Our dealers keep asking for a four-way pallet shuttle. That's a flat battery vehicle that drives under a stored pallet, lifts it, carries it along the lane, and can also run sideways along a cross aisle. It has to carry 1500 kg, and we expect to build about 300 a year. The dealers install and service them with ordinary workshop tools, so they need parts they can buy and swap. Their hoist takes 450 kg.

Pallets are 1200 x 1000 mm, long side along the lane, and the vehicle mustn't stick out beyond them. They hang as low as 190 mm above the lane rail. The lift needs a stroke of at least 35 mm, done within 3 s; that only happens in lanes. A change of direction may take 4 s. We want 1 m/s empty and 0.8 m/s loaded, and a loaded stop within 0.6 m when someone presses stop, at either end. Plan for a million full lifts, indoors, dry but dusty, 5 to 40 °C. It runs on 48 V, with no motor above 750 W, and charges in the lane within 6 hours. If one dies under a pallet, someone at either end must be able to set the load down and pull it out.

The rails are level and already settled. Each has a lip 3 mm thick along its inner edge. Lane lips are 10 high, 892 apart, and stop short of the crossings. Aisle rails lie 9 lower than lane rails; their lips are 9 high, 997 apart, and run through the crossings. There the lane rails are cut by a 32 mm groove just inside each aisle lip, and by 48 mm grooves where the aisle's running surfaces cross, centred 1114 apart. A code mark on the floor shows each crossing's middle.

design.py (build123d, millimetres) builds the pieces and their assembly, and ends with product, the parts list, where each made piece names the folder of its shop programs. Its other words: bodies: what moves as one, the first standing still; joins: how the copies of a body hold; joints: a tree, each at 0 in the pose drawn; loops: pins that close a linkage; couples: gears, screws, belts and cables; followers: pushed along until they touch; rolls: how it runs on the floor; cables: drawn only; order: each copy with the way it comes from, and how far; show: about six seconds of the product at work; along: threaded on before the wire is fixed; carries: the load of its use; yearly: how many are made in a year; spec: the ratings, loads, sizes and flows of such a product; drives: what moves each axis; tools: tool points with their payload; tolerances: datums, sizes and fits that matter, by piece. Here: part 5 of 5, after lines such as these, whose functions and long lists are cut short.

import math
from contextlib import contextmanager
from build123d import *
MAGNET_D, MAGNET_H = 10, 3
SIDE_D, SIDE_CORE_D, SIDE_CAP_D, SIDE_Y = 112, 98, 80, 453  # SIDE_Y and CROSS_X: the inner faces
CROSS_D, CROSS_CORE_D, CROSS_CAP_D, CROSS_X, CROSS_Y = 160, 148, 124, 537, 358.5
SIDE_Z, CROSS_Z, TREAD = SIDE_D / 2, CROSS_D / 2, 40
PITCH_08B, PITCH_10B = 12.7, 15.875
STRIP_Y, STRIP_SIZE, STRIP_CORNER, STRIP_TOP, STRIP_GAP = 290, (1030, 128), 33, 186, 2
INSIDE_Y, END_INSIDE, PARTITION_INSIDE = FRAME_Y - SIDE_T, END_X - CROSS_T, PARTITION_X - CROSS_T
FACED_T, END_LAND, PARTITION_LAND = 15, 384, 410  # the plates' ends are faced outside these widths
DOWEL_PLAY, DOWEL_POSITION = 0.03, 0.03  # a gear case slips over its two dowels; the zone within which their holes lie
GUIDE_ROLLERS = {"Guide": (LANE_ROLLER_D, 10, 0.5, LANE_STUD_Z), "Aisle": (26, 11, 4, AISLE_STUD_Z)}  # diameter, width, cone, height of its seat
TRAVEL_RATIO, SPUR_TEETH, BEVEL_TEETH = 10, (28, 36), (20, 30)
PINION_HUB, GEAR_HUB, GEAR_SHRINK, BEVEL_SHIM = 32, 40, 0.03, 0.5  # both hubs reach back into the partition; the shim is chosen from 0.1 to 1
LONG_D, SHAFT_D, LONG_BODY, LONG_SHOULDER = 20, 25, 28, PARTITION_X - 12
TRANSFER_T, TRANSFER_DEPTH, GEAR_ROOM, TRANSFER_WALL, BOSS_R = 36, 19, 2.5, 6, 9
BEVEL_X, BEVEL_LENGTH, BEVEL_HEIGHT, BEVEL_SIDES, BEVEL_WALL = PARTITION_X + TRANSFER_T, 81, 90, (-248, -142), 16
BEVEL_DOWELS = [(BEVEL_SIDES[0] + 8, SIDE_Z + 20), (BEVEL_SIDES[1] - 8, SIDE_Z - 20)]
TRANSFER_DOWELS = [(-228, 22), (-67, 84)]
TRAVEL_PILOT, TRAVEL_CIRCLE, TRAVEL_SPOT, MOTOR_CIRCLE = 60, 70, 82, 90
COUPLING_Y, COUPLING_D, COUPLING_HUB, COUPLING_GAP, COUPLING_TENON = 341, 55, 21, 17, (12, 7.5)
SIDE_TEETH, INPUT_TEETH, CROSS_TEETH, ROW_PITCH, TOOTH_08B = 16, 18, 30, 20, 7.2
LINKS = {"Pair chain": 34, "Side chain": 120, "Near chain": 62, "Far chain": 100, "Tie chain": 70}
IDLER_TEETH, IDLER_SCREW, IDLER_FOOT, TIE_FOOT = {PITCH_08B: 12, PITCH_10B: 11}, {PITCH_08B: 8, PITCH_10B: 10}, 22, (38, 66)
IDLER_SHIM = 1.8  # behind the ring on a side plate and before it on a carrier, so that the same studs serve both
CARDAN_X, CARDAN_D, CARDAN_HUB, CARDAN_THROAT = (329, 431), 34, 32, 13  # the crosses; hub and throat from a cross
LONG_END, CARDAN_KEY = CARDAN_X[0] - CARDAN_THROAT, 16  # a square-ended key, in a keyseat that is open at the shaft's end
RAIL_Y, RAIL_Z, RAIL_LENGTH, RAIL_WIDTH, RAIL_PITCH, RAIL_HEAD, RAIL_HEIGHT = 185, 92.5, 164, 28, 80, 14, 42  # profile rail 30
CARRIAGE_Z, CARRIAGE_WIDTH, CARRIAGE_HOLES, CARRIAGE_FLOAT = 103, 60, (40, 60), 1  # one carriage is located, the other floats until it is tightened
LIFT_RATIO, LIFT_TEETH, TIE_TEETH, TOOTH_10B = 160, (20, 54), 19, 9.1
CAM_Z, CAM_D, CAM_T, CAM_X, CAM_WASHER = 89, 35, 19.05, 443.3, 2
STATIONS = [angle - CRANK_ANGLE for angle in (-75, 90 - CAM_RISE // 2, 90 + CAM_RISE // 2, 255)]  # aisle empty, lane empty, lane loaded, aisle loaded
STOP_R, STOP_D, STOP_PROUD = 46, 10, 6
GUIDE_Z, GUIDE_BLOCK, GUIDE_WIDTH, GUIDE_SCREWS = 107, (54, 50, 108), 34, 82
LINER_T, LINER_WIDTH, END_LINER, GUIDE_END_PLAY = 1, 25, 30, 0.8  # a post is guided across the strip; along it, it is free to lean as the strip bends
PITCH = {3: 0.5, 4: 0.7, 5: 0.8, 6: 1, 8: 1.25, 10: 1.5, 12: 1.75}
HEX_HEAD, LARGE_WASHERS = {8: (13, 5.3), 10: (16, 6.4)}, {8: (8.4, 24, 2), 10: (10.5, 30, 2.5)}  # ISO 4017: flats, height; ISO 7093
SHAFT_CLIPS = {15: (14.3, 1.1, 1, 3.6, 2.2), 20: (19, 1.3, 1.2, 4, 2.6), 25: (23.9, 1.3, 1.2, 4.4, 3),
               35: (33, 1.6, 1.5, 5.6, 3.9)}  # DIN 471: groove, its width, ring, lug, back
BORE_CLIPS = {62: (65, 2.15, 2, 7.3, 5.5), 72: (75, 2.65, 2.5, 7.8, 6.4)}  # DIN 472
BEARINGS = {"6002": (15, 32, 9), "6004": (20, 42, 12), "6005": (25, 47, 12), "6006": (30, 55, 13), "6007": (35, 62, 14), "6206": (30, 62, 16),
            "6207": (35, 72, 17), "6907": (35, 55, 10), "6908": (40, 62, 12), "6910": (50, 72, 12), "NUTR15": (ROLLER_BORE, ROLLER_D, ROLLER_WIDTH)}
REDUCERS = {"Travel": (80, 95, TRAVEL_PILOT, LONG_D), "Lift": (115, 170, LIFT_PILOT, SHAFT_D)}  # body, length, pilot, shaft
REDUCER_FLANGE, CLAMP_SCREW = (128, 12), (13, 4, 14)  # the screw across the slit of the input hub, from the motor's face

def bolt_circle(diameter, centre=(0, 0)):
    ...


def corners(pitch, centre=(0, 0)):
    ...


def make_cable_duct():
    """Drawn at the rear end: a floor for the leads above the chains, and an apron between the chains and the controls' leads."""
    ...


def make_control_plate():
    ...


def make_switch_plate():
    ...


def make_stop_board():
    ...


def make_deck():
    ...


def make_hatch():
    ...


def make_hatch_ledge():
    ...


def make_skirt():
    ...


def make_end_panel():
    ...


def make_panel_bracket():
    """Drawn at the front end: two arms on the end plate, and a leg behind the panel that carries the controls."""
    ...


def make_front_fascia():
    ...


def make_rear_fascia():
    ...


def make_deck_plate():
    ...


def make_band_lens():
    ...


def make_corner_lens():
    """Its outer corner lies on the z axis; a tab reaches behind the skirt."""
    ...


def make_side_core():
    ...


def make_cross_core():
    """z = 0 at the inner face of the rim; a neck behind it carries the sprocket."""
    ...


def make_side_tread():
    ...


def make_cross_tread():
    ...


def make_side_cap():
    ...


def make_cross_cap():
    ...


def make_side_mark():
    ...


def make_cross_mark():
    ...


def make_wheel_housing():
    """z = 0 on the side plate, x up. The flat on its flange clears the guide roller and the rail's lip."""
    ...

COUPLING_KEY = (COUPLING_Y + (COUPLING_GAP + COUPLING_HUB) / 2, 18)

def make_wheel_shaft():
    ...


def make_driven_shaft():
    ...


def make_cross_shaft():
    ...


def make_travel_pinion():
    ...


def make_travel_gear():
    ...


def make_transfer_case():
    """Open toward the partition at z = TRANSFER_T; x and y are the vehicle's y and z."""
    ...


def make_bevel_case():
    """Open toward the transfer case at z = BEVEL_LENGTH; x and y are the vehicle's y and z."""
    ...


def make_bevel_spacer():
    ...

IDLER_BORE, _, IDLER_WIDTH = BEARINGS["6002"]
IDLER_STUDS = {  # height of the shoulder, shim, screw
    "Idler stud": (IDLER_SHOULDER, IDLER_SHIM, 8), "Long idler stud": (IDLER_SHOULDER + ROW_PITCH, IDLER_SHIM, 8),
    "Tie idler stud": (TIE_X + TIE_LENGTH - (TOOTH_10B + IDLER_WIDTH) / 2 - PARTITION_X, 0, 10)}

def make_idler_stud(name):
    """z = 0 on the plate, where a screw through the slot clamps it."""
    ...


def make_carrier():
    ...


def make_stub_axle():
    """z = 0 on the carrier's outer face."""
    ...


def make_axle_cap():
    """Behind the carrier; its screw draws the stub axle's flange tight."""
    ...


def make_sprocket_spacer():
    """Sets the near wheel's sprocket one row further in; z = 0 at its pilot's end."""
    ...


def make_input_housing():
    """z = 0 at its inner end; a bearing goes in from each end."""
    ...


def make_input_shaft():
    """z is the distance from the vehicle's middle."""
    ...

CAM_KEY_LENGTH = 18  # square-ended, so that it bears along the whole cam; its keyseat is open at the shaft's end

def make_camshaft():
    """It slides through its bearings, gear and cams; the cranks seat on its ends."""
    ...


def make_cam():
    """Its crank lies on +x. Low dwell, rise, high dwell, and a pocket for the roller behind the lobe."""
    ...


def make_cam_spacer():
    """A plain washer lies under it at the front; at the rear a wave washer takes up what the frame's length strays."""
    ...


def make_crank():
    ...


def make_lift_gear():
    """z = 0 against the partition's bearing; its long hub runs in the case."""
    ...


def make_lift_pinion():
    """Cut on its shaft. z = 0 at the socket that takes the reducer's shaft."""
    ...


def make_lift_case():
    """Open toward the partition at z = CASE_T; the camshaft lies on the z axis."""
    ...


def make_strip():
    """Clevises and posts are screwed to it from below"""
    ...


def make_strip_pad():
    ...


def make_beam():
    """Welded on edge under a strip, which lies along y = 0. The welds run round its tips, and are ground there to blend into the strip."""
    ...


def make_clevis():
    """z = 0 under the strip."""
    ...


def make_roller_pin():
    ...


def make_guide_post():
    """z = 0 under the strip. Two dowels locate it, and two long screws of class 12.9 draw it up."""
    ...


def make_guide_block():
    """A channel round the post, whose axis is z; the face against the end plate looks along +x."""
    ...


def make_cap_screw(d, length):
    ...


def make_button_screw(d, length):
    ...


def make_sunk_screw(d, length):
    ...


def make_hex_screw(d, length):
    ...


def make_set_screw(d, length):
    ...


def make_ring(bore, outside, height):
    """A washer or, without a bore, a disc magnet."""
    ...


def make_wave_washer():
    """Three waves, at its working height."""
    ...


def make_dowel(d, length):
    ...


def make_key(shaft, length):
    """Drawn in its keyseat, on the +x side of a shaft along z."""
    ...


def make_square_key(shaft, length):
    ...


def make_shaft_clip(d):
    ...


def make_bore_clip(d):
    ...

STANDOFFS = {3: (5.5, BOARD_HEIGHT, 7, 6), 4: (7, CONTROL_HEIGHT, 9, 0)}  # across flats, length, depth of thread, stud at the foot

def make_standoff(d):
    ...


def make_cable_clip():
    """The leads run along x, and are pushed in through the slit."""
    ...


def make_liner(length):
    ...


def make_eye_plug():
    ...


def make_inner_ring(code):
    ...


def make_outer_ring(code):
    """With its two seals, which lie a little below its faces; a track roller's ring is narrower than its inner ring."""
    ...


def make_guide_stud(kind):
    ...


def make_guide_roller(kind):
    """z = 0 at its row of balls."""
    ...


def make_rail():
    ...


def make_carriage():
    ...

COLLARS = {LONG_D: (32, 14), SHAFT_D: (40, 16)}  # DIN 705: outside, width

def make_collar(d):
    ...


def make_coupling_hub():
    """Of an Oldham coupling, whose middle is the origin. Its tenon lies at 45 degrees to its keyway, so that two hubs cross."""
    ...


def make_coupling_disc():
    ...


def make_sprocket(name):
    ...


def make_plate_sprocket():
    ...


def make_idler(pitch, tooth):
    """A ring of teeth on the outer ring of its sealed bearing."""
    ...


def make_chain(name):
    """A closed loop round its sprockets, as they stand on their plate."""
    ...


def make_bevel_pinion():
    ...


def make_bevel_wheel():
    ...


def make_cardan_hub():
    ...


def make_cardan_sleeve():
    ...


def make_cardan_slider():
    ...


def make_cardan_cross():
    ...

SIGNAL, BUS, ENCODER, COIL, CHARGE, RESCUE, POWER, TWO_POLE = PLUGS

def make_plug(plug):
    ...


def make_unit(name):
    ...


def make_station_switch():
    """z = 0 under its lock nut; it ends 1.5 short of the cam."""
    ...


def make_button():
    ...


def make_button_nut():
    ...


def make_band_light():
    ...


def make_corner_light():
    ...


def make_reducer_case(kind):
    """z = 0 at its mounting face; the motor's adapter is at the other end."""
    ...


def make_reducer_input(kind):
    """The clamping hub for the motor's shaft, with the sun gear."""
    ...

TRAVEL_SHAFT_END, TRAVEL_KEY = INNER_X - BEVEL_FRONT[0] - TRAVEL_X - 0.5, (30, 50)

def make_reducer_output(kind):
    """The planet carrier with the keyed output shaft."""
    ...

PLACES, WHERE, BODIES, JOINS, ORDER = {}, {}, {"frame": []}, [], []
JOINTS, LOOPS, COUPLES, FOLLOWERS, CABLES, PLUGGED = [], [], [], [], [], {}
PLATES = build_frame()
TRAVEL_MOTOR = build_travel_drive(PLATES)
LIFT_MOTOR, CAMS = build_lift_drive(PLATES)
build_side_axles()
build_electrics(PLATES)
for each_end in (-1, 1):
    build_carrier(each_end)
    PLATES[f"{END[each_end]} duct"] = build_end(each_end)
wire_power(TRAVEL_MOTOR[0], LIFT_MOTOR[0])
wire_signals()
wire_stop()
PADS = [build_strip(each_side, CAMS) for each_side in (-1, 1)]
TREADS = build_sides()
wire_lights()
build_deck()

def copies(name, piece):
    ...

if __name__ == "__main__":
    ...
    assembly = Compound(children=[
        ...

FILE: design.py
        *copies("Set collar 20", make_collar(20)),  # Set collar 20
        *copies("Set screw M6x8", make_set_screw(6, 8)),  # Set screw M6x8
        *copies("Travel gear", make_travel_gear()),  # Travel gear
        *copies("Shaft circlip 20", make_shaft_clip(20)),  # Shaft circlip 20
        *copies("Travel pinion", make_travel_pinion()),  # Travel pinion
        *copies("Bevel pinion", make_bevel_pinion()),  # Bevel pinion
        *copies("Bearing 6907 inner ring", make_inner_ring("6907")),  # Bearing 6907 inner ring
        *copies("Bearing 6907 outer ring", make_outer_ring("6907")),  # Bearing 6907 outer ring
        *copies("Large washer M8", make_ring(*LARGE_WASHERS[8])),  # Large washer M8
        *copies("Button screw M8x16", make_button_screw(8, 16)),  # Button screw M8x16
        *copies("Dowel 6x16", make_dowel(6, 16)),  # Dowel 6x16
        *copies("Transfer case", make_transfer_case()),  # Transfer case
        *copies("Cap screw M6x25", make_cap_screw(6, 25)),  # Cap screw M6x25
        *copies("Bevel case", make_bevel_case()),  # Bevel case
        *copies("Bevel wheel", make_bevel_wheel()),  # Bevel wheel
        *copies("Cross shaft", make_cross_shaft()),  # Cross shaft
        *copies("Key 8x7x25", make_key(25, 25)),  # Key 8x7x25
        *copies("Bevel spacer", make_bevel_spacer()),  # Bevel spacer
        *copies("Bearing 6005 inner ring", make_inner_ring("6005")),  # Bearing 6005 inner ring
        *copies("Bearing 6005 outer ring", make_outer_ring("6005")),  # Bearing 6005 outer ring
        *copies("Set collar 25", make_collar(25)),  # Set collar 25
        *copies("Key 8x7x18", make_key(25, 18)),  # Key 8x7x18
        *copies("Coupling hub", make_coupling_hub()),  # Coupling hub
        *copies("Coupling disc", make_coupling_disc()),  # Coupling disc
        *copies("Cap screw M6x55", make_cap_screw(6, 55)),  # Cap screw M6x55
        *copies("Bearing 6007 inner ring", make_inner_ring("6007")),  # Bearing 6007 inner ring
        *copies("Bearing 6007 outer ring", make_outer_ring("6007")),  # Bearing 6007 outer ring
        *copies("Bearing 6908 inner ring", make_inner_ring("6908")),  # Bearing 6908 inner ring
        *copies("Bearing 6908 outer ring", make_outer_ring("6908")),  # Bearing 6908 outer ring
        *copies("Dowel 8x20", make_dowel(8, 20)),  # Dowel 8x20
        *copies("Lift case", make_lift_case()),  # Lift case
        *copies("Bearing 6910 inner ring", make_inner_ring("6910")),  # Bearing 6910 inner ring
        *copies("Bearing 6910 outer ring", make_outer_ring("6910")),  # Bearing 6910 outer ring
        *copies("Bearing 6006 inner ring", make_inner_ring("6006")),  # Bearing 6006 inner ring
        *copies("Bearing 6006 outer ring", make_outer_ring("6006")),  # Bearing 6006 outer ring
        *copies("Lift gear", make_lift_gear()),  # Lift gear
        *copies("Lift pinion", make_lift_pinion()),  # Lift pinion
        *copies("Tie sprocket", make_sprocket("Tie sprocket")),  # Tie sprocket
        *copies("Shaft circlip 25", make_shaft_clip(25)),  # Shaft circlip 25
        *copies("Sunk screw M8x30", make_sunk_screw(8, 30)),  # Sunk screw M8x30
        *copies("Tie idler stud", make_idler_stud("Tie idler stud")),  # Tie idler stud
        *copies("Tie idler ring", make_inner_ring("6002")),  # Tie idler ring
        *copies("Tie idler sprocket", make_idler(PITCH_10B, TOOTH_10B)),  # Tie idler sprocket
        *copies("Hex screw M10x35", make_hex_screw(10, 35)),  # Hex screw M10x35
        *copies("Tie chain", make_chain("Tie chain")),  # Tie chain
        *copies("Lift reducer case", make_reducer_case("Lift")),  # Lift reducer case
        *copies("Lift reducer input", make_reducer_input("Lift")),  # Lift reducer input
        *copies("Lift reducer output", make_reducer_output("Lift")),  # Lift reducer output
        *copies("Cap screw M8x25", make_cap_screw(8, 25)),  # Cap screw M8x25
        *copies("Camshaft", make_camshaft()),  # Camshaft
        *copies("Key 10x8x40", make_key(35, 40)),  # Key 10x8x40
        *copies("Guide block", make_guide_block()),  # Guide block
        *copies("End liner", make_liner(END_LINER)),  # End liner
        *copies("Side liner", make_liner(GUIDE_BLOCK[2])),  # Side liner
        *copies("Sunk screw M10x30", make_sunk_screw(10, 30)),  # Sunk screw M10x30
        *copies("Wave washer", make_wave_washer()),  # Wave washer
        *copies("Shim washer", make_ring(CAM_D + 0.1, 45, CAM_WASHER)),  # Shim washer
        *copies("Cam spacer", make_cam_spacer()),  # Cam spacer
        *copies("Cam key", make_square_key(CAM_D, CAM_KEY_LENGTH)),  # Cam key
        *copies("Cam", make_cam()),  # Cam
        *copies("Crank", make_crank()),  # Crank
        *copies("Sunk screw M10x25", make_sunk_screw(10, 25)),  # Sunk screw M10x25
        *copies("Track roller inner ring", make_inner_ring("NUTR15")),  # Track roller inner ring
        *copies("Track roller outer ring", make_outer_ring("NUTR15")),  # Track roller outer ring
        *copies("Shaft circlip 15", make_shaft_clip(15)),  # Shaft circlip 15
        *copies("Stop pin", make_dowel(STOP_D, 20)),  # Stop pin
        *copies("Wheel housing", make_wheel_housing()),  # Wheel housing
        *copies("Bearing 6206 inner ring", make_inner_ring("6206")),  # Bearing 6206 inner ring
        *copies("Bearing 6206 outer ring", make_outer_ring("6206")),  # Bearing 6206 outer ring
        *copies("Driven shaft", make_driven_shaft()),  # Driven shaft
        *copies("Bore circlip 62", make_bore_clip(62)),  # Bore circlip 62
        *copies("Twin sprocket", make_sprocket("Twin sprocket")),  # Twin sprocket
        *copies("Cap screw M6x16", make_cap_screw(6, 16)),  # Cap screw M6x16
        *copies("Set screw M5x5", make_set_screw(5, 5)),  # Set screw M5x5
        *copies("Wheel shaft", make_wheel_shaft()),  # Wheel shaft
        *copies("Single sprocket", make_sprocket("Single sprocket")),  # Single sprocket
        *copies("Idler stud", make_idler_stud("Idler stud")),  # Idler stud
        *copies("Long idler stud", make_idler_stud("Long idler stud")),  # Long idler stud
        *copies("Idler shim", make_ring(IDLER_BORE + 0.1, 21, IDLER_SHIM)),  # Idler shim
        *copies("Idler ring", make_inner_ring("6002")),  # Idler ring
        *copies("Idler sprocket", make_idler(PITCH_08B, TOOTH_08B)),  # Idler sprocket
        *copies("Hex screw M8x30", make_hex_screw(8, 30)),  # Hex screw M8x30
        *copies("Side chain", make_chain("Side chain")),  # Side chain
        *copies("Pair chain", make_chain("Pair chain")),  # Pair chain
        *copies("Battery", make_unit("Battery")),  # Battery
        *copies("Cap screw M4x8", make_cap_screw(4, 8)),  # Cap screw M4x8
        *copies("Fuse holder", make_unit("Fuse holder")),  # Fuse holder
        *copies("Isolator", make_unit("Isolator")),  # Isolator
        *copies("Contactor", make_unit("Contactor")),  # Contactor
        *copies("Precharge relay", make_unit("Precharge relay")),  # Precharge relay
        *copies("Charge fuse", make_unit("Charge fuse")),  # Charge fuse
        *copies("Rescue relay", make_unit("Rescue relay")),  # Rescue relay
        *copies("Distribution block", make_unit("Distribution block")),  # Distribution block
        *copies("Lift servo drive", make_unit("Lift servo drive")),  # Lift servo drive
        *copies("Travel servo drive", make_unit("Travel servo drive")),  # Travel servo drive
        *copies("Braking resistor", make_unit("Braking resistor")),  # Braking resistor
        *copies("Code reader", make_unit("Code reader")),  # Code reader
        *copies("Sensor hub", make_unit("Sensor hub")),  # Sensor hub
        *copies("Standoff M4", make_standoff(4)),  # Standoff M4
        *copies("Sunk screw M4x12", make_sunk_screw(4, 12)),  # Sunk screw M4x12
        *copies("Control plate", make_control_plate()),  # Control plate
        *copies("Switch plate", make_switch_plate()),  # Switch plate
        *copies("Controller", make_unit("Controller")),  # Controller
        *copies("Safety relay", make_unit("Safety relay")),  # Safety relay
        *copies("Cap screw M4x10", make_cap_screw(4, 10)),  # Cap screw M4x10
        *copies("Converter", make_unit("Converter")),  # Converter
        *copies("Standoff M3", make_standoff(3)),  # Standoff M3
        *copies("Stop board", make_stop_board()),  # Stop board
        *copies("Cap screw M3x6", make_cap_screw(3, 6)),  # Cap screw M3x6
        *copies("Station switch", make_station_switch()),  # Station switch
        *copies("Side sensor", make_unit("Side sensor")),  # Side sensor
        *copies("Charging contacts", make_unit("Charging contacts")),  # Charging contacts
        *copies("Photocell", make_unit("Photocell")),  # Photocell
        *copies("Band light", make_band_light()),  # Band light
        *copies("Rail", make_rail()),  # Rail
        *copies("Carriage", make_carriage()),  # Carriage
        *copies("Cardan key", make_square_key(LONG_D, CARDAN_KEY)),  # Cardan key
        *copies("Cardan hub", make_cardan_hub()),  # Cardan hub
        *copies("Cardan cross", make_cardan_cross()),  # Cardan cross
        *copies("Cardan sleeve", make_cardan_sleeve()),  # Cardan sleeve
        *copies("Cardan slider", make_cardan_slider()),  # Cardan slider
        *copies("Carrier", make_carrier()),  # Carrier
        *copies("Input housing", make_input_housing()),  # Input housing
        *copies("Input shaft", make_input_shaft()),  # Input shaft
        *copies("Key 6x6x25", make_key(20, 25)),  # Key 6x6x25
        *copies("Sunk screw M6x16", make_sunk_screw(6, 16)),  # Sunk screw M6x16
        *copies("Input sprocket", make_sprocket("Input sprocket")),  # Input sprocket
        *copies("Aisle roller stud", make_guide_stud("Aisle")),  # Aisle roller stud
        *copies("Aisle roller", make_guide_roller("Aisle")),  # Aisle roller
        *copies("Cap screw M8x16", make_cap_screw(8, 16)),  # Cap screw M8x16
        *copies("Stub axle", make_stub_axle()),  # Stub axle
        *copies("Axle cap", make_axle_cap()),  # Axle cap
        *copies("Sunk screw M12x35", make_sunk_screw(12, 35)),  # Sunk screw M12x35
        *copies("Cross core", make_cross_core()),  # Cross core
        *copies("Cross tread", make_cross_tread()),  # Cross tread
        *copies("Bearing 6207 inner ring", make_inner_ring("6207")),  # Bearing 6207 inner ring
        *copies("Bearing 6207 outer ring", make_outer_ring("6207")),  # Bearing 6207 outer ring
        *copies("Bore circlip 72", make_bore_clip(72)),  # Bore circlip 72
        *copies("Sprocket spacer", make_sprocket_spacer()),  # Sprocket spacer
        *copies("Plate sprocket", make_plate_sprocket()),  # Plate sprocket
        *copies("Button screw M6x35", make_button_screw(6, 35)),  # Button screw M6x35
        *copies("Shaft circlip 35", make_shaft_clip(35)),  # Shaft circlip 35
        *copies("Button screw M6x16", make_button_screw(6, 16)),  # Button screw M6x16
        *copies("Near chain", make_chain("Near chain")),  # Near chain
        *copies("Cross cap", make_cross_cap()),  # Cross cap
        *copies("Cross mark", make_cross_mark()),  # Cross mark
        *copies("Far chain", make_chain("Far chain")),  # Far chain
        *copies("Cable duct", make_cable_duct()),  # Cable duct
        *copies("Panel bracket", make_panel_bracket()),  # Panel bracket
        *copies("Front fascia", make_front_fascia()),  # Front fascia
        *copies("Grey button", make_button()),  # Grey button
        *copies("Button nut", make_button_nut()),  # Button nut
        *copies("Amber button", make_button()),  # Amber button
        *copies("Stop button", make_button()),  # Stop button
        *copies("End sensor", make_unit("End sensor")),  # End sensor
        *copies("Battery gauge", make_unit("Battery gauge")),  # Battery gauge
        *copies("Touch panel", make_unit("Touch panel")),  # Touch panel
        *copies("Service sockets", make_unit("Service sockets")),  # Service sockets
        *copies("Cable clip", make_cable_clip()),  # Cable clip
        *copies("End panel", make_end_panel()),  # End panel
        *copies("Black screw M5x8", make_button_screw(5, 8)),  # Black screw M5x8
        *copies("Rear fascia", make_rear_fascia()),  # Rear fascia
        *copies("Radio", make_unit("Radio")),  # Radio
        *copies("Power plug", make_plug("Power plug")),  # Power plug
        *copies("Signal plug", make_plug("Signal plug")),  # Signal plug
        *copies("Battery plug", make_plug("Battery plug")),  # Battery plug
        *copies("Charge plug", make_plug("Charge plug")),  # Charge plug
        *copies("Bus plug", make_plug("Bus plug")),  # Bus plug
        *copies("Encoder plug", make_plug("Encoder plug")),  # Encoder plug
        *copies("Coil plug", make_plug("Coil plug")),  # Coil plug
        *copies("Rescue plug", make_plug("Rescue plug")),  # Rescue plug
        *copies("Strip", make_strip()),  # Strip
        *copies("Beam", make_beam()),  # Beam
        *copies("Clevis", make_clevis()),  # Clevis
        *copies("Sunk screw M8x20", make_sunk_screw(8, 20)),  # Sunk screw M8x20
        *copies("Roller pin", make_roller_pin()),  # Roller pin
        *copies("Guide post", make_guide_post()),  # Guide post
        *copies("Cap screw M8x150", make_cap_screw(8, 150)),  # Cap screw M8x150
        *copies("Strip pad", make_strip_pad()),  # Strip pad
        *copies("Skirt", make_skirt()),  # Skirt
        *copies("Corner lens", make_corner_lens()),  # Corner lens
        *copies("Corner light", make_corner_light()),  # Corner light
        *copies("Black screw M8x16", make_button_screw(8, 16)),  # Black screw M8x16
        *copies("Button screw M5x10", make_button_screw(5, 10)),  # Button screw M5x10
        *copies("Key 8x7x16", make_key(25, 16)),  # Key 8x7x16
        *copies("Side core", make_side_core()),  # Side core
        *copies("Side tread", make_side_tread()),  # Side tread
        *copies("Large washer M10", make_ring(*LARGE_WASHERS[10])),  # Large washer M10
        *copies("Button screw M10x20", make_button_screw(10, 20)),  # Button screw M10x20
        *copies("Side cap", make_side_cap()),  # Side cap
        *copies("Side mark", make_side_mark()),  # Side mark
        *copies("Deck", make_deck()),  # Deck
        *copies("Hatch ledge", make_hatch_ledge()),  # Hatch ledge
        *copies("Magnet", make_ring(0, MAGNET_D, MAGNET_H)),  # Magnet
        *copies("Deck plate", make_deck_plate()),  # Deck plate
        *copies("Band lens", make_band_lens()),  # Band lens
        *copies("Black screw M5x10", make_button_screw(5, 10)),  # Black screw M5x10
        *copies("Eye plug", make_eye_plug()),  # Eye plug
        *copies("Hatch", make_hatch()),  # Hatch
    ])


# ============================================================================================== The product
S355, DC01, C45, TOUGH, CASE_STEEL = "structural steel S355", "steel DC01", "steel C45", "alloy steel 42CrMo4", "case-hardening steel 16MnCr5"
S235, SHAFTING, ALUMINIUM = "mild steel S235", "hardened shaft steel", "aluminium 6061-T6"
ORANGE, FRAME_GREY, BLACK = "#f4550e paint", "#3a3c40 paint", "#1c1c1f paint"
MADE = [  # material, finish, pieces
    (S355, FRAME_GREY, ["Side plate", "End plate", "Front partition", "Rear partition", "Corner block", "Skirt post", "Tow eye"]),
    (S355, BLACK, ["Strip", "Beam"]),
    (S355, "blackened steel", ["Clevis", "Guide block", "Wheel housing", "Input housing", "Cam spacer", "Bevel spacer", "Axle cap"]),
    (S355, "#6c6e72 paint", ["Side core", "Cross core"]),
    (DC01, ORANGE, ["Deck", "Hatch", "Hatch ledge", "Skirt"]),
    (DC01, BLACK, ["End panel", "Cable duct"]),
    (S235, BLACK, ["Panel bracket"]),
    (S235, "zinc steel", ["Tray"]),
    (C45, "steel", ["Cross shaft", "Long shaft", "Input shaft", "Roller pin", *IDLER_STUDS]),
    (C45, "ground steel", ["Guide post"]),
    (TOUGH, "steel", ["Wheel shaft", "Driven shaft", "Stub axle", "Crank"]),
    (TOUGH, "blackened steel", ["Carrier"]),
    (SHAFTING, "ground steel", ["Camshaft"]),
    (CASE_STEEL, "steel", ["Cam", "Lift gear", "Lift pinion", "Travel gear", "Travel pinion"]),
    (ALUMINIUM, "aluminium", ["Transfer case", "Bevel case", "Lift case", "Sprocket spacer"]),
    ("aluminium 5052-H32", "aluminium", ["Control plate", "Switch plate"]),
    ("acetal (POM)", "white plastic", ["Wear strip"]),
    ("TPU", "#f4550e plastic", ["Side tread", "Cross tread"]),
    ("ABS", "#18181a plastic", ["Side cap", "Cross cap"]),
    ("acrylic", "#f4550e plastic", ["Side mark", "Cross mark"]),
    ("acrylic", "#08080a plastic", ["Front fascia", "Rear fascia"]),
    ("acrylic", "#303236 plastic", ["Band lens", "Deck plate"]),
    ("acrylic", "#1424f0 plastic", ["Corner lens"]),
    ("rubber NBR", "#2c2c2f plastic", ["Strip pad"]),
    ("FR4", "green plastic", ["Stop board"]),
    ("aluminium 6063-T6", "aluminium", ["Shaft guard"])]


def thread(d, start, end, male=False, pitch=None):
    return {"male": male, "d": d, "pitch": pitch or PITCH[d], "from": list(start), "to": list(end)}


def bought(name, material, finish, grams, *threads):
    return {"bought": name, "material": material, "finish": finish, "grams": grams, **({"threads": list(threads)} if threads else {})}


def steel(name, grams, *threads):
    return bought(name, "steel", "steel", grams, *threads)


STANDARDS = {"Cap screw": "ISO4762", "Button screw": "ISO7380", "Black screw": "ISO7380", "Sunk screw": "ISO10642", "Set screw": "ISO4026",
             "Hex screw": "ISO4017", "Dowel": "ISO2338"}
BEARING_GRAMS = {"6004": 69, "6005": 80, "6006": 116, "6007": 155, "6206": 200, "6207": 290, "6907": 75, "6908": 112, "6910": 132}
MOTOR = "brushless servo motor 48 V 750 W, 3000 rpm, 2.39 N m, flange 80, 165 long, with 24 V spring brake 6 N m, closing in 0.1 s, and absolute encoder"
CARDAN = "telescopic Cardan shaft 34, bores 20, 120 N m"
RAIL = "profile rail and carriage 30, long, low, 164 long, 47.3 kN"
COUPLING = "Oldham coupling 55 x 59, steel hubs, bores 25, keyway 8, 45 N m, 90 N m peak, 2 mm offset"
PUSH_BUTTON = "panel push button 16 mm, momentary, flush, 3 A, lit 24 V"
BARREL = thread(16, (0, 0, 0), (0, 0, -15), True, 1)
ELECTRICS = {  # name, finish, grams
    "Battery": ("LiFePO4 battery pack 48 V 30 Ah, 80 A, with protection board, thermistor, on-off input, charge input and CAN", "#2b4a7c paint", 16000),
    "Fuse holder": ("fuse holder with fuse 63 A 80 V DC", "black plastic", 160),
    "Isolator": ("battery isolator switch 100 A 60 V DC, with a 5 A fused tap", "red plastic", 260),
    "Charge fuse": ("fuse terminal with fuse 10 A 60 V DC, for three two-core leads", "black plastic", 35),
    "Rescue relay": ("three-pole changeover relay 25 A 60 V DC, coil 24 V 2 W, on a terminal base", "grey plastic", 150),
    "Contactor": ("DC contactor 100 A 60 V with mirror contact, coil 24 V 6 W", "black plastic", 380),
    "Precharge relay": ("precharge relay 10 A 60 V with resistor 22 ohm, coil 24 V 1 W", "black plastic", 60),
    "Safety relay": ("safety relay 24 V 3 W, two channels, monitored reset and feedback, force-guided contacts, off-delay 1.5 s", "#e8c400 plastic", 240),
    "Distribution block": ("two-pole distribution block 125 A", "grey plastic", 220),
    "Lift servo drive": ("servo drive 48 V DC, 20 A, 60 A peak, CANopen, two-channel safe torque off", "#202226 paint", 620),
    "Travel servo drive": ("servo drive 48 V DC, 20 A, 60 A peak, CANopen, two-channel safe torque off", "#202226 paint", 620),
    "Braking resistor": ("braking resistor 5 ohm 100 W in aluminium case", "aluminium", 260),
    "Code reader": ("data matrix position reader 24 V 3 W", "#d8b400 plastic", 150),
    "Sensor hub": ("sensor hub 24 V, seven ports", "black plastic", 180),
    "Controller": ("compact PLC 24 V 8 W with CAN and Ethernet", "light grey plastic", 420),
    "Converter": ("DC-DC converter 48 V to 24 V, 120 W", "aluminium", 280),
    "Side sensor": ("laser distance sensor 24 V 1 W, rear plug", "#101012 plastic", 95),
    "End sensor": ("laser distance sensor 24 V 1 W, side plug", "#141416 plastic", 80),
    "Charging contacts": ("two-pole charging contact block 60 V 20 A, with blocking diode", "#8a8c90 plastic", 60),
    "Photocell": ("diffuse photocell 24 V 1 W", "#101012 plastic", 50),
    "Battery gauge": ("battery gauge 24 V", "#141416 plastic", 35),
    "Radio": ("radio client 24 V 3 W with built-in aerial", "#141416 plastic", 40),
    "Touch panel": ("touch panel 7 inch, 24 V 6 W, with three inputs", "#040405 plastic", 380),
    "Service sockets": ("twin service socket, USB and rescue (three poles 15 A, four poles 24 V)", "#040405 plastic", 30)}
PIECES = {name: {"folder": name.lower().replace(" ", "_"), "material": material, "finish": finish} for material, finish, names in MADE for name in names}

for piece in PLACES:
    kind, _, size = piece.rpartition(" ")
    if kind in STANDARDS:
        PIECES[piece] = {"bought": f"{STANDARDS[kind]} {size}", **({"finish": "blackened steel"} if kind == "Black screw" else {})}
    elif kind == "Key":
        PIECES[piece] = steel(f"parallel key DIN 6885 A {size}", round(0.007 * math.prod(map(int, size.split("x"))), 1))
    elif kind in ("Shaft circlip", "Bore circlip"):
        standard, clips = (471, SHAFT_CLIPS) if kind == "Shaft circlip" else (472, BORE_CLIPS)
        groove, width, ring, _, back = clips[int(size)]
        PIECES[piece] = bought(f"{kind.lower()} DIN {standard} {size} x {ring}, groove {groove} x {width}", "spring steel", "blackened spring steel",
                               round(0.02 * groove * ring * back, 1)) | {"flexible": True}
for code, grams in BEARING_GRAMS.items():
    for ring, share in (("inner", 0.4), ("outer", 0.6)):
        PIECES[f"Bearing {code} {ring} ring"] = steel(f"sealed ball bearing {code}-2RS, {' x '.join(map(str, BEARINGS[code]))}", round(share * grams))
for name, links in LINKS.items():
    size, grams = ("10B", 15) if name == "Tie chain" else ("08B", 8.9)
    PIECES[name] = steel(f"roller chain {size}-1, {links} links with a connecting link", round(grams * links))
for kind, size, pitch, grams in (("Idler", "08B", PITCH_08B, 70), ("Tie idler", "10B", PITCH_10B, 110)):
    name = f"idler sprocket {size}-1, {IDLER_TEETH[pitch]} teeth, on sealed ball bearing 6002-2RS, bore 15"
    PIECES[f"{kind} ring"], PIECES[f"{kind} sprocket"] = steel(name, 12), steel(name, grams)
# The lift reducer's square output flange is an adapter that its maker supplies, drawn in one with the case
for kind, ratio, torque, grams in (("Travel", TRAVEL_RATIO, 45, (1300, 250, 700)), ("Lift", LIFT_RATIO, 310, (4600, 250, 4800))):
    _, length, _, _ = REDUCERS[kind]
    name = f"planetary reducer {REDUCERS[kind][0]}, {ratio}:1, {torque} N m, {1.6 * torque:.0f} N m peak"
    holes = [thread(6, (x, y, -length), (x, y, 12 - length)) for x, y in bolt_circle(MOTOR_CIRCLE)]
    holes += [thread(6, (x, y, 0), (x, y, -12)) for x, y in bolt_circle(TRAVEL_CIRCLE) if kind == "Travel"]
    PIECES[f"{kind} reducer case"] = bought(name, "steel", "aluminium", grams[0], *holes)
    PIECES[f"{kind} reducer input"] = steel(name, grams[1], thread(4, *[(CLAMP_SCREW[0], y, CLAMP_SCREW[2] - length) for y in (-0.75, -10.5)]))
    PIECES[f"{kind} reducer output"] = steel(name, grams[2], *[thread(8, (0, 0, TRAVEL_SHAFT_END), (0, 0, TRAVEL_SHAFT_END - 17))] * (kind == "Travel"))
for (kind, (d, width, cone, _)), grams in zip(GUIDE_ROLLERS.items(), (80, 24)):
    name = f"stud guide roller {d} x {width}, M8" + f", with a lead-in {cone} x 45 degrees" * (kind == "Aisle")
    PIECES[f"{kind} roller stud"] = steel(name, 24, thread(8, (0, 0, 0), (0, 0, -12), True))
    PIECES[f"{kind} roller"] = bought(name, "steel", "grey steel", grams)
PIECES |= {name: bought(title, "plastic", finish, grams) for name, (title, finish, grams) in ELECTRICS.items()}
PIECES |= {
    "Motor stator": bought(MOTOR, "steel", "#1a1a1c paint", 2900), "Motor rotor": steel(MOTOR, 1100),
    "Track roller inner ring": steel("track roller NUTR15, 15 x 35 x 19", 40), "Track roller outer ring": steel("track roller NUTR15, 15 x 35 x 19", 60),
    "Rail": steel(RAIL, 730),
    "Carriage": steel(RAIL, 1080, *[thread(8, (x, y, RAIL_HEIGHT), (x, y, RAIL_HEIGHT - 10)) for x, y in corners(CARRIAGE_HOLES[::-1])]),
    "Side liner": bought("steel-backed dry bearing strip 25 x 1, 108 long, bonded by its back", "steel", "grey steel", 20),
    "End liner": bought("steel-backed dry bearing strip 25 x 1, 30 long, bonded by its back", "steel", "grey steel", 6),
    "Shim washer": steel("shim washer DIN 988 35 x 45 x 2", 10),
    "Wave washer": bought("wave spring washer 42.6 x 35.6 x 0.5, 3.5 high free, 100 N at 2", "spring steel", "steel", 1.7) | {"flexible": True},
    "Bevel shim": steel(f"shim washer DIN 988 20 x 28 x {BEVEL_SHIM}", 1.2), "Idler shim": steel(f"shim washer DIN 988 15 x 21 x {IDLER_SHIM}", 2.4),
    "Cardan key": steel(f"parallel key DIN 6885 B 6x6x{CARDAN_KEY}", 4.5),
    "Cam key": steel("parallel key DIN 6885 B 10x8x18", 11), "Stop pin": steel("hardened dowel pin 10 m6 x 20, steel, ISO 8734", 12),
    "Cable clip": bought("self-adhesive cable clip, for leads to 5 mm", "PA6", "black plastic", 0.5),
    "Bevel pinion": steel("bevel gear, module 2.5, 20 teeth, hardened, bore 20, keyway 6, hub ground to 35", 180),
    "Bevel wheel": steel("bevel gear, module 2.5, 30 teeth, hardened, bore 25, keyway 8", 330),
    "Single sprocket": steel("sprocket 08B-1, 16 teeth, bore 25, keyway 8", 310),
    "Twin sprocket": steel("double sprocket for two 08B-1 chains, 16 teeth, bore 25, keyway 8", 390),
    "Input sprocket": steel("double sprocket for two 08B-1 chains, 18 teeth, bore 20, keyway 6", 540),
    "Tie sprocket": steel("sprocket 10B-1, 19 teeth, bore 25, keyway 8", 730),
    "Plate sprocket": steel("plate sprocket 08B-1, 30 teeth, bore 80, four holes on 92", 320),
    "Coupling hub": steel(COUPLING, 330, thread(5, *[(x, 0, COUPLING_KEY[0] - COUPLING_Y) for x in (COUPLING_D / 2, 15.8)])),
    "Coupling disc": bought(COUPLING, "acetal (POM)", "black plastic", 35),
    **{f"Set collar {d}": steel(f"set collar DIN 705 A {d}", grams, thread(6, (COLLARS[d][0] / 2, 0, COLLARS[d][1] / 2), (d / 2, 0, COLLARS[d][1] / 2)))
       for d, grams in ((LONG_D, 52), (SHAFT_D, 94))},
    "Cardan hub": steel(CARDAN, 100, thread(5, (0, CARDAN_D / 2, CARDAN_THROAT + 10), (0, 12.8, CARDAN_THROAT + 10))),
    "Cardan cross": steel(CARDAN, 45), "Cardan sleeve": steel(CARDAN, 300), "Cardan slider": steel(CARDAN, 215),
    **{f"Large washer M{d}": steel(f"large washer ISO7093 M{d}, {size}", grams) for d, size, grams in ((8, "24 x 2", 6), (10, "30 x 2.5", 12))},
    **{f"Standoff M{d}": bought(f"hexagon standoff M{d} x {length}, {'male' if stud else 'female'}-female", "brass", "brass", grams,
                                thread(d, (0, 0, 0), (0, 0, -stud or depth), bool(stud)), thread(d, (0, 0, length), (0, 0, length - depth)))
       for (d, (_, length, depth, stud)), grams in zip(STANDOFFS.items(), (2, 22))},
    "Eye plug": bought("threaded blanking plug M12, head 20", "PA6", "black plastic", 2, thread(12, (0, 0, 0), (0, 0, -12), True)),
    "Magnet": {"bought": f"MAGNET {MAGNET_D}x{MAGNET_H}"},
    "Station switch": bought("inductive proximity switch M12 x 1, 24 V, with lock nut", "brass", "nickel", 35,
                             thread(12, (0, 0, 0), (0, 0, END_INSIDE - CAM_X + 1.5), True, 1)),
    "Grey button": bought(PUSH_BUTTON, "plastic", "#55565a plastic", 12, BARREL),
    "Amber button": bought(PUSH_BUTTON, "plastic", "#f07820 plastic", 12, BARREL),
    "Stop button": bought("latching stop button 16 mm, two break contacts 3 A 24 V", "plastic", "#f01820 plastic", 12, BARREL),
    "Button nut": bought("panel nut M16 x 1", "brass", "nickel", 2, thread(16, (0, 0, 0), (0, 0, 3), False, 1)),
    "Band light": bought("LED tape 24 V 5 W, white, 960 long, self-adhesive", "plastic", "white plastic", 20),
    "Corner light": bought("LED strip light 24 V 1 W, blue, 100 long, self-adhesive, with socket", "plastic", "white plastic", 4),
    **{plug: bought(name, "plastic", f"{colour} plastic", grams) for plug, name, colour, grams in (
        (SIGNAL, "push-pull plug 10 mm, 8 A, coding A", "black", 2), (BUS, "push-pull plug 10 mm, for CAN, coding B", "purple", 2),
        (ENCODER, "push-pull plug 10 mm, for encoders, coding C", "green", 2), (COIL, "push-pull plug 10 mm, 8 A, coding D", "grey", 2),
        (CHARGE, "two-pole push-pull plug 12 mm, 20 A, coding E", "red", 3), (RESCUE, "hybrid push-pull plug 12 mm, 15 A, coding F", "blue", 3),
        (POWER, "keyed motor plug 15 mm, 80 A", "orange", 6), (TWO_POLE, "polarised two-pole battery plug, 80 A", "red", 20))}}

MOTOR_TORQUE, MOTOR_RPM, PAYLOAD = 2.39, 3000, 1500


def drive(joint, motor, ratio, efficiency, overload):
    rated = MOTOR_TORQUE * ratio * efficiency
    return {"joint": joint, "by": motor, "rated": round(rated), "peak": round(overload * rated), "speed": round(6 * MOTOR_RPM / ratio), "brake": True}


def doweled(face, *pairs):
    """Dowel holes at a close position, each pair (places, a z within them). The datums are the face at that z, and the first pair."""
    holes = [[x, y, z] for places, z in pairs for x, y in places]
    beside_first = [holes[0][0], holes[0][1] + 5, face]
    return {"datums": [beside_first, *holes[:2]], "features": [{"at": hole, "size": "H7", "position": DOWEL_POSITION} for hole in holes]}


TOLERANCES = {
    "Front partition": doweled(0, (TRANSFER_DOWELS, FACED_T / 2)),
    "Transfer case": doweled(TRANSFER_T, (TRANSFER_DOWELS, TRANSFER_T - 4), (BEVEL_DOWELS, 4)),
    "Bevel case": doweled(BEVEL_LENGTH, (BEVEL_DOWELS, BEVEL_LENGTH - 4)),
    "together": [["Tray", "End plate"]]}  # their dowel holes are drilled out and reamed through both, once the tray is screwed on

product = {
    "name": "Four-way pallet shuttle, 1500 kg",
    "yearly": 300,
    # Screws in steel and aluminium are set with a medium thread locker. The four gear cases are filled with grease and closed with a
    # liquid gasket. Locker, grease and gasket are not drawn
    "pieces": PIECES, "bodies": BODIES, "joins": JOINS, "joints": JOINTS, "loops": LOOPS, "couples": COUPLES, "followers": FOLLOWERS,
    # In an aisle the same motor runs the vehicle along y on the four cross wheels, and the side wheels turn in the air
    "rolls": {"along": [1, 0, 0], "wheels": TREADS, "driven_by": "lane travel"},
    # The lift drive works the strips and, further round, the change of track. The peaks are the servo drives' current limits.
    "drives": [drive("lane travel", TRAVEL_MOTOR, TRAVEL_RATIO * BEVEL_TEETH[1] / BEVEL_TEETH[0], 0.92, 2.5),
               drive("lift", LIFT_MOTOR, LIFT_RATIO * LIFT_TEETH[1] / LIFT_TEETH[0], 0.75, 1.4)],
    "tools": [{"on": pad, "at": [0, side * STRIP_Y, STRIP_TOP], "payload_kg": PAYLOAD / 2} for pad, side in zip(PADS, (-1, 1))],
    "carries": [{"on": PADS, "newtons": round(9.81 * PAYLOAD)}],
    # 48 V, 63 A: battery - fuse - isolator - contactor - distribution block - both servo drives (18 A rated, 45 A peak in travel and 25 A
    #   in lifting; one works at a time), in single cores of 10 mm2. The precharge relay fills the drives before the contactor closes.
    #   The battery has one polarised plug for both poles. All its sockets stand on top, under the hatch, and every plug is coded for its use.
    #   Both charging contacts, each with its diode, feed the battery's charge input through one 10 A fuse beside it: 6 A, in 20 A plugs.
    #   The on-off button at either end works the battery's own switch, and leaves the whole vehicle dead.
    # 24 V, 5 A: the converter, fed from the isolator's fused tap ahead of the contactor, supplies the stop board, and through it the
    #   safety relay and the controller, which supplies the sensors.
    # Travel motor, lift motor: their servo drives, by an orange power lead of 4 x 4 mm2 (the lift's through the rescue relay's rest contacts)
    #   and a green encoder lead. The braking resistor hangs on the travel drive and serves the common bus.
    # Travel brake, lift brake (0.8 A each), contactor coil (0.25 A), precharge coil, near and far lights (0.3 A each): MOSFET outputs of the
    #   stop board, where no two headers are of the same kind.
    # Rescue, blue: a dead vehicle is freed from either end by a hand-held pack with a small motor drive, plugged into the service socket.
    #   One 24 V pair throws the rescue relay, which hands the lift motor from its servo drive to the pack, and opens the lift brake; the pack
    #   then sets the pallet down or ends the change of track (12 A). The other pair opens the travel brake, and a rope on the tow eye pulls it out.
    # Front and rear stop button: two channels each, to the safety relay. At a stop the drives brake the vehicle, loaded from 0.9 m/s in 1.1 s
    #   and 0.5 m. After 1.5 s the relay takes their torque off by two leads of its own, and drops contactor and brakes, which close at rest.
    #   The amber button resets it, but only while the contactor's mirror contact shows it open.
    # CAN, purple: controller - battery - both drives.
    # Front sensors, side sensors, station switches, touch panel, front service socket: the controller's ports. Three buttons and the gauge:
    #   the touch panel's inputs. Rear sensors, code reader, radio, rear service socket: the sensor hub, with one trunk to the controller.
    # Every lead but the 48 V cores has two cores or more in one sheath, drawn as one cable into one plug or clamp
    "cables": CABLES,
    "tolerances": TOLERANCES,
    "order": ORDER,
    "show": [{"light": True, "move": {"lift": STATIONS[1]}, "seconds": 0.5}, {"move": {"lane travel": 360}, "seconds": 1.5},
             {"move": {"lift": STATIONS[2]}, "seconds": 1.5}, {"move": {"lane travel": 0}, "seconds": 1.5},
             {"move": {"lift": STATIONS[3]}, "seconds": 1.5}, {"move": {"lift": 0}, "seconds": 2}],
    "spec": {"size": [2 * (CROSS_X + TREAD), 2 * (SIDE_Y + TREAD), None],
             "grams": 350000,
             "volts": 48, "watts": 750}}
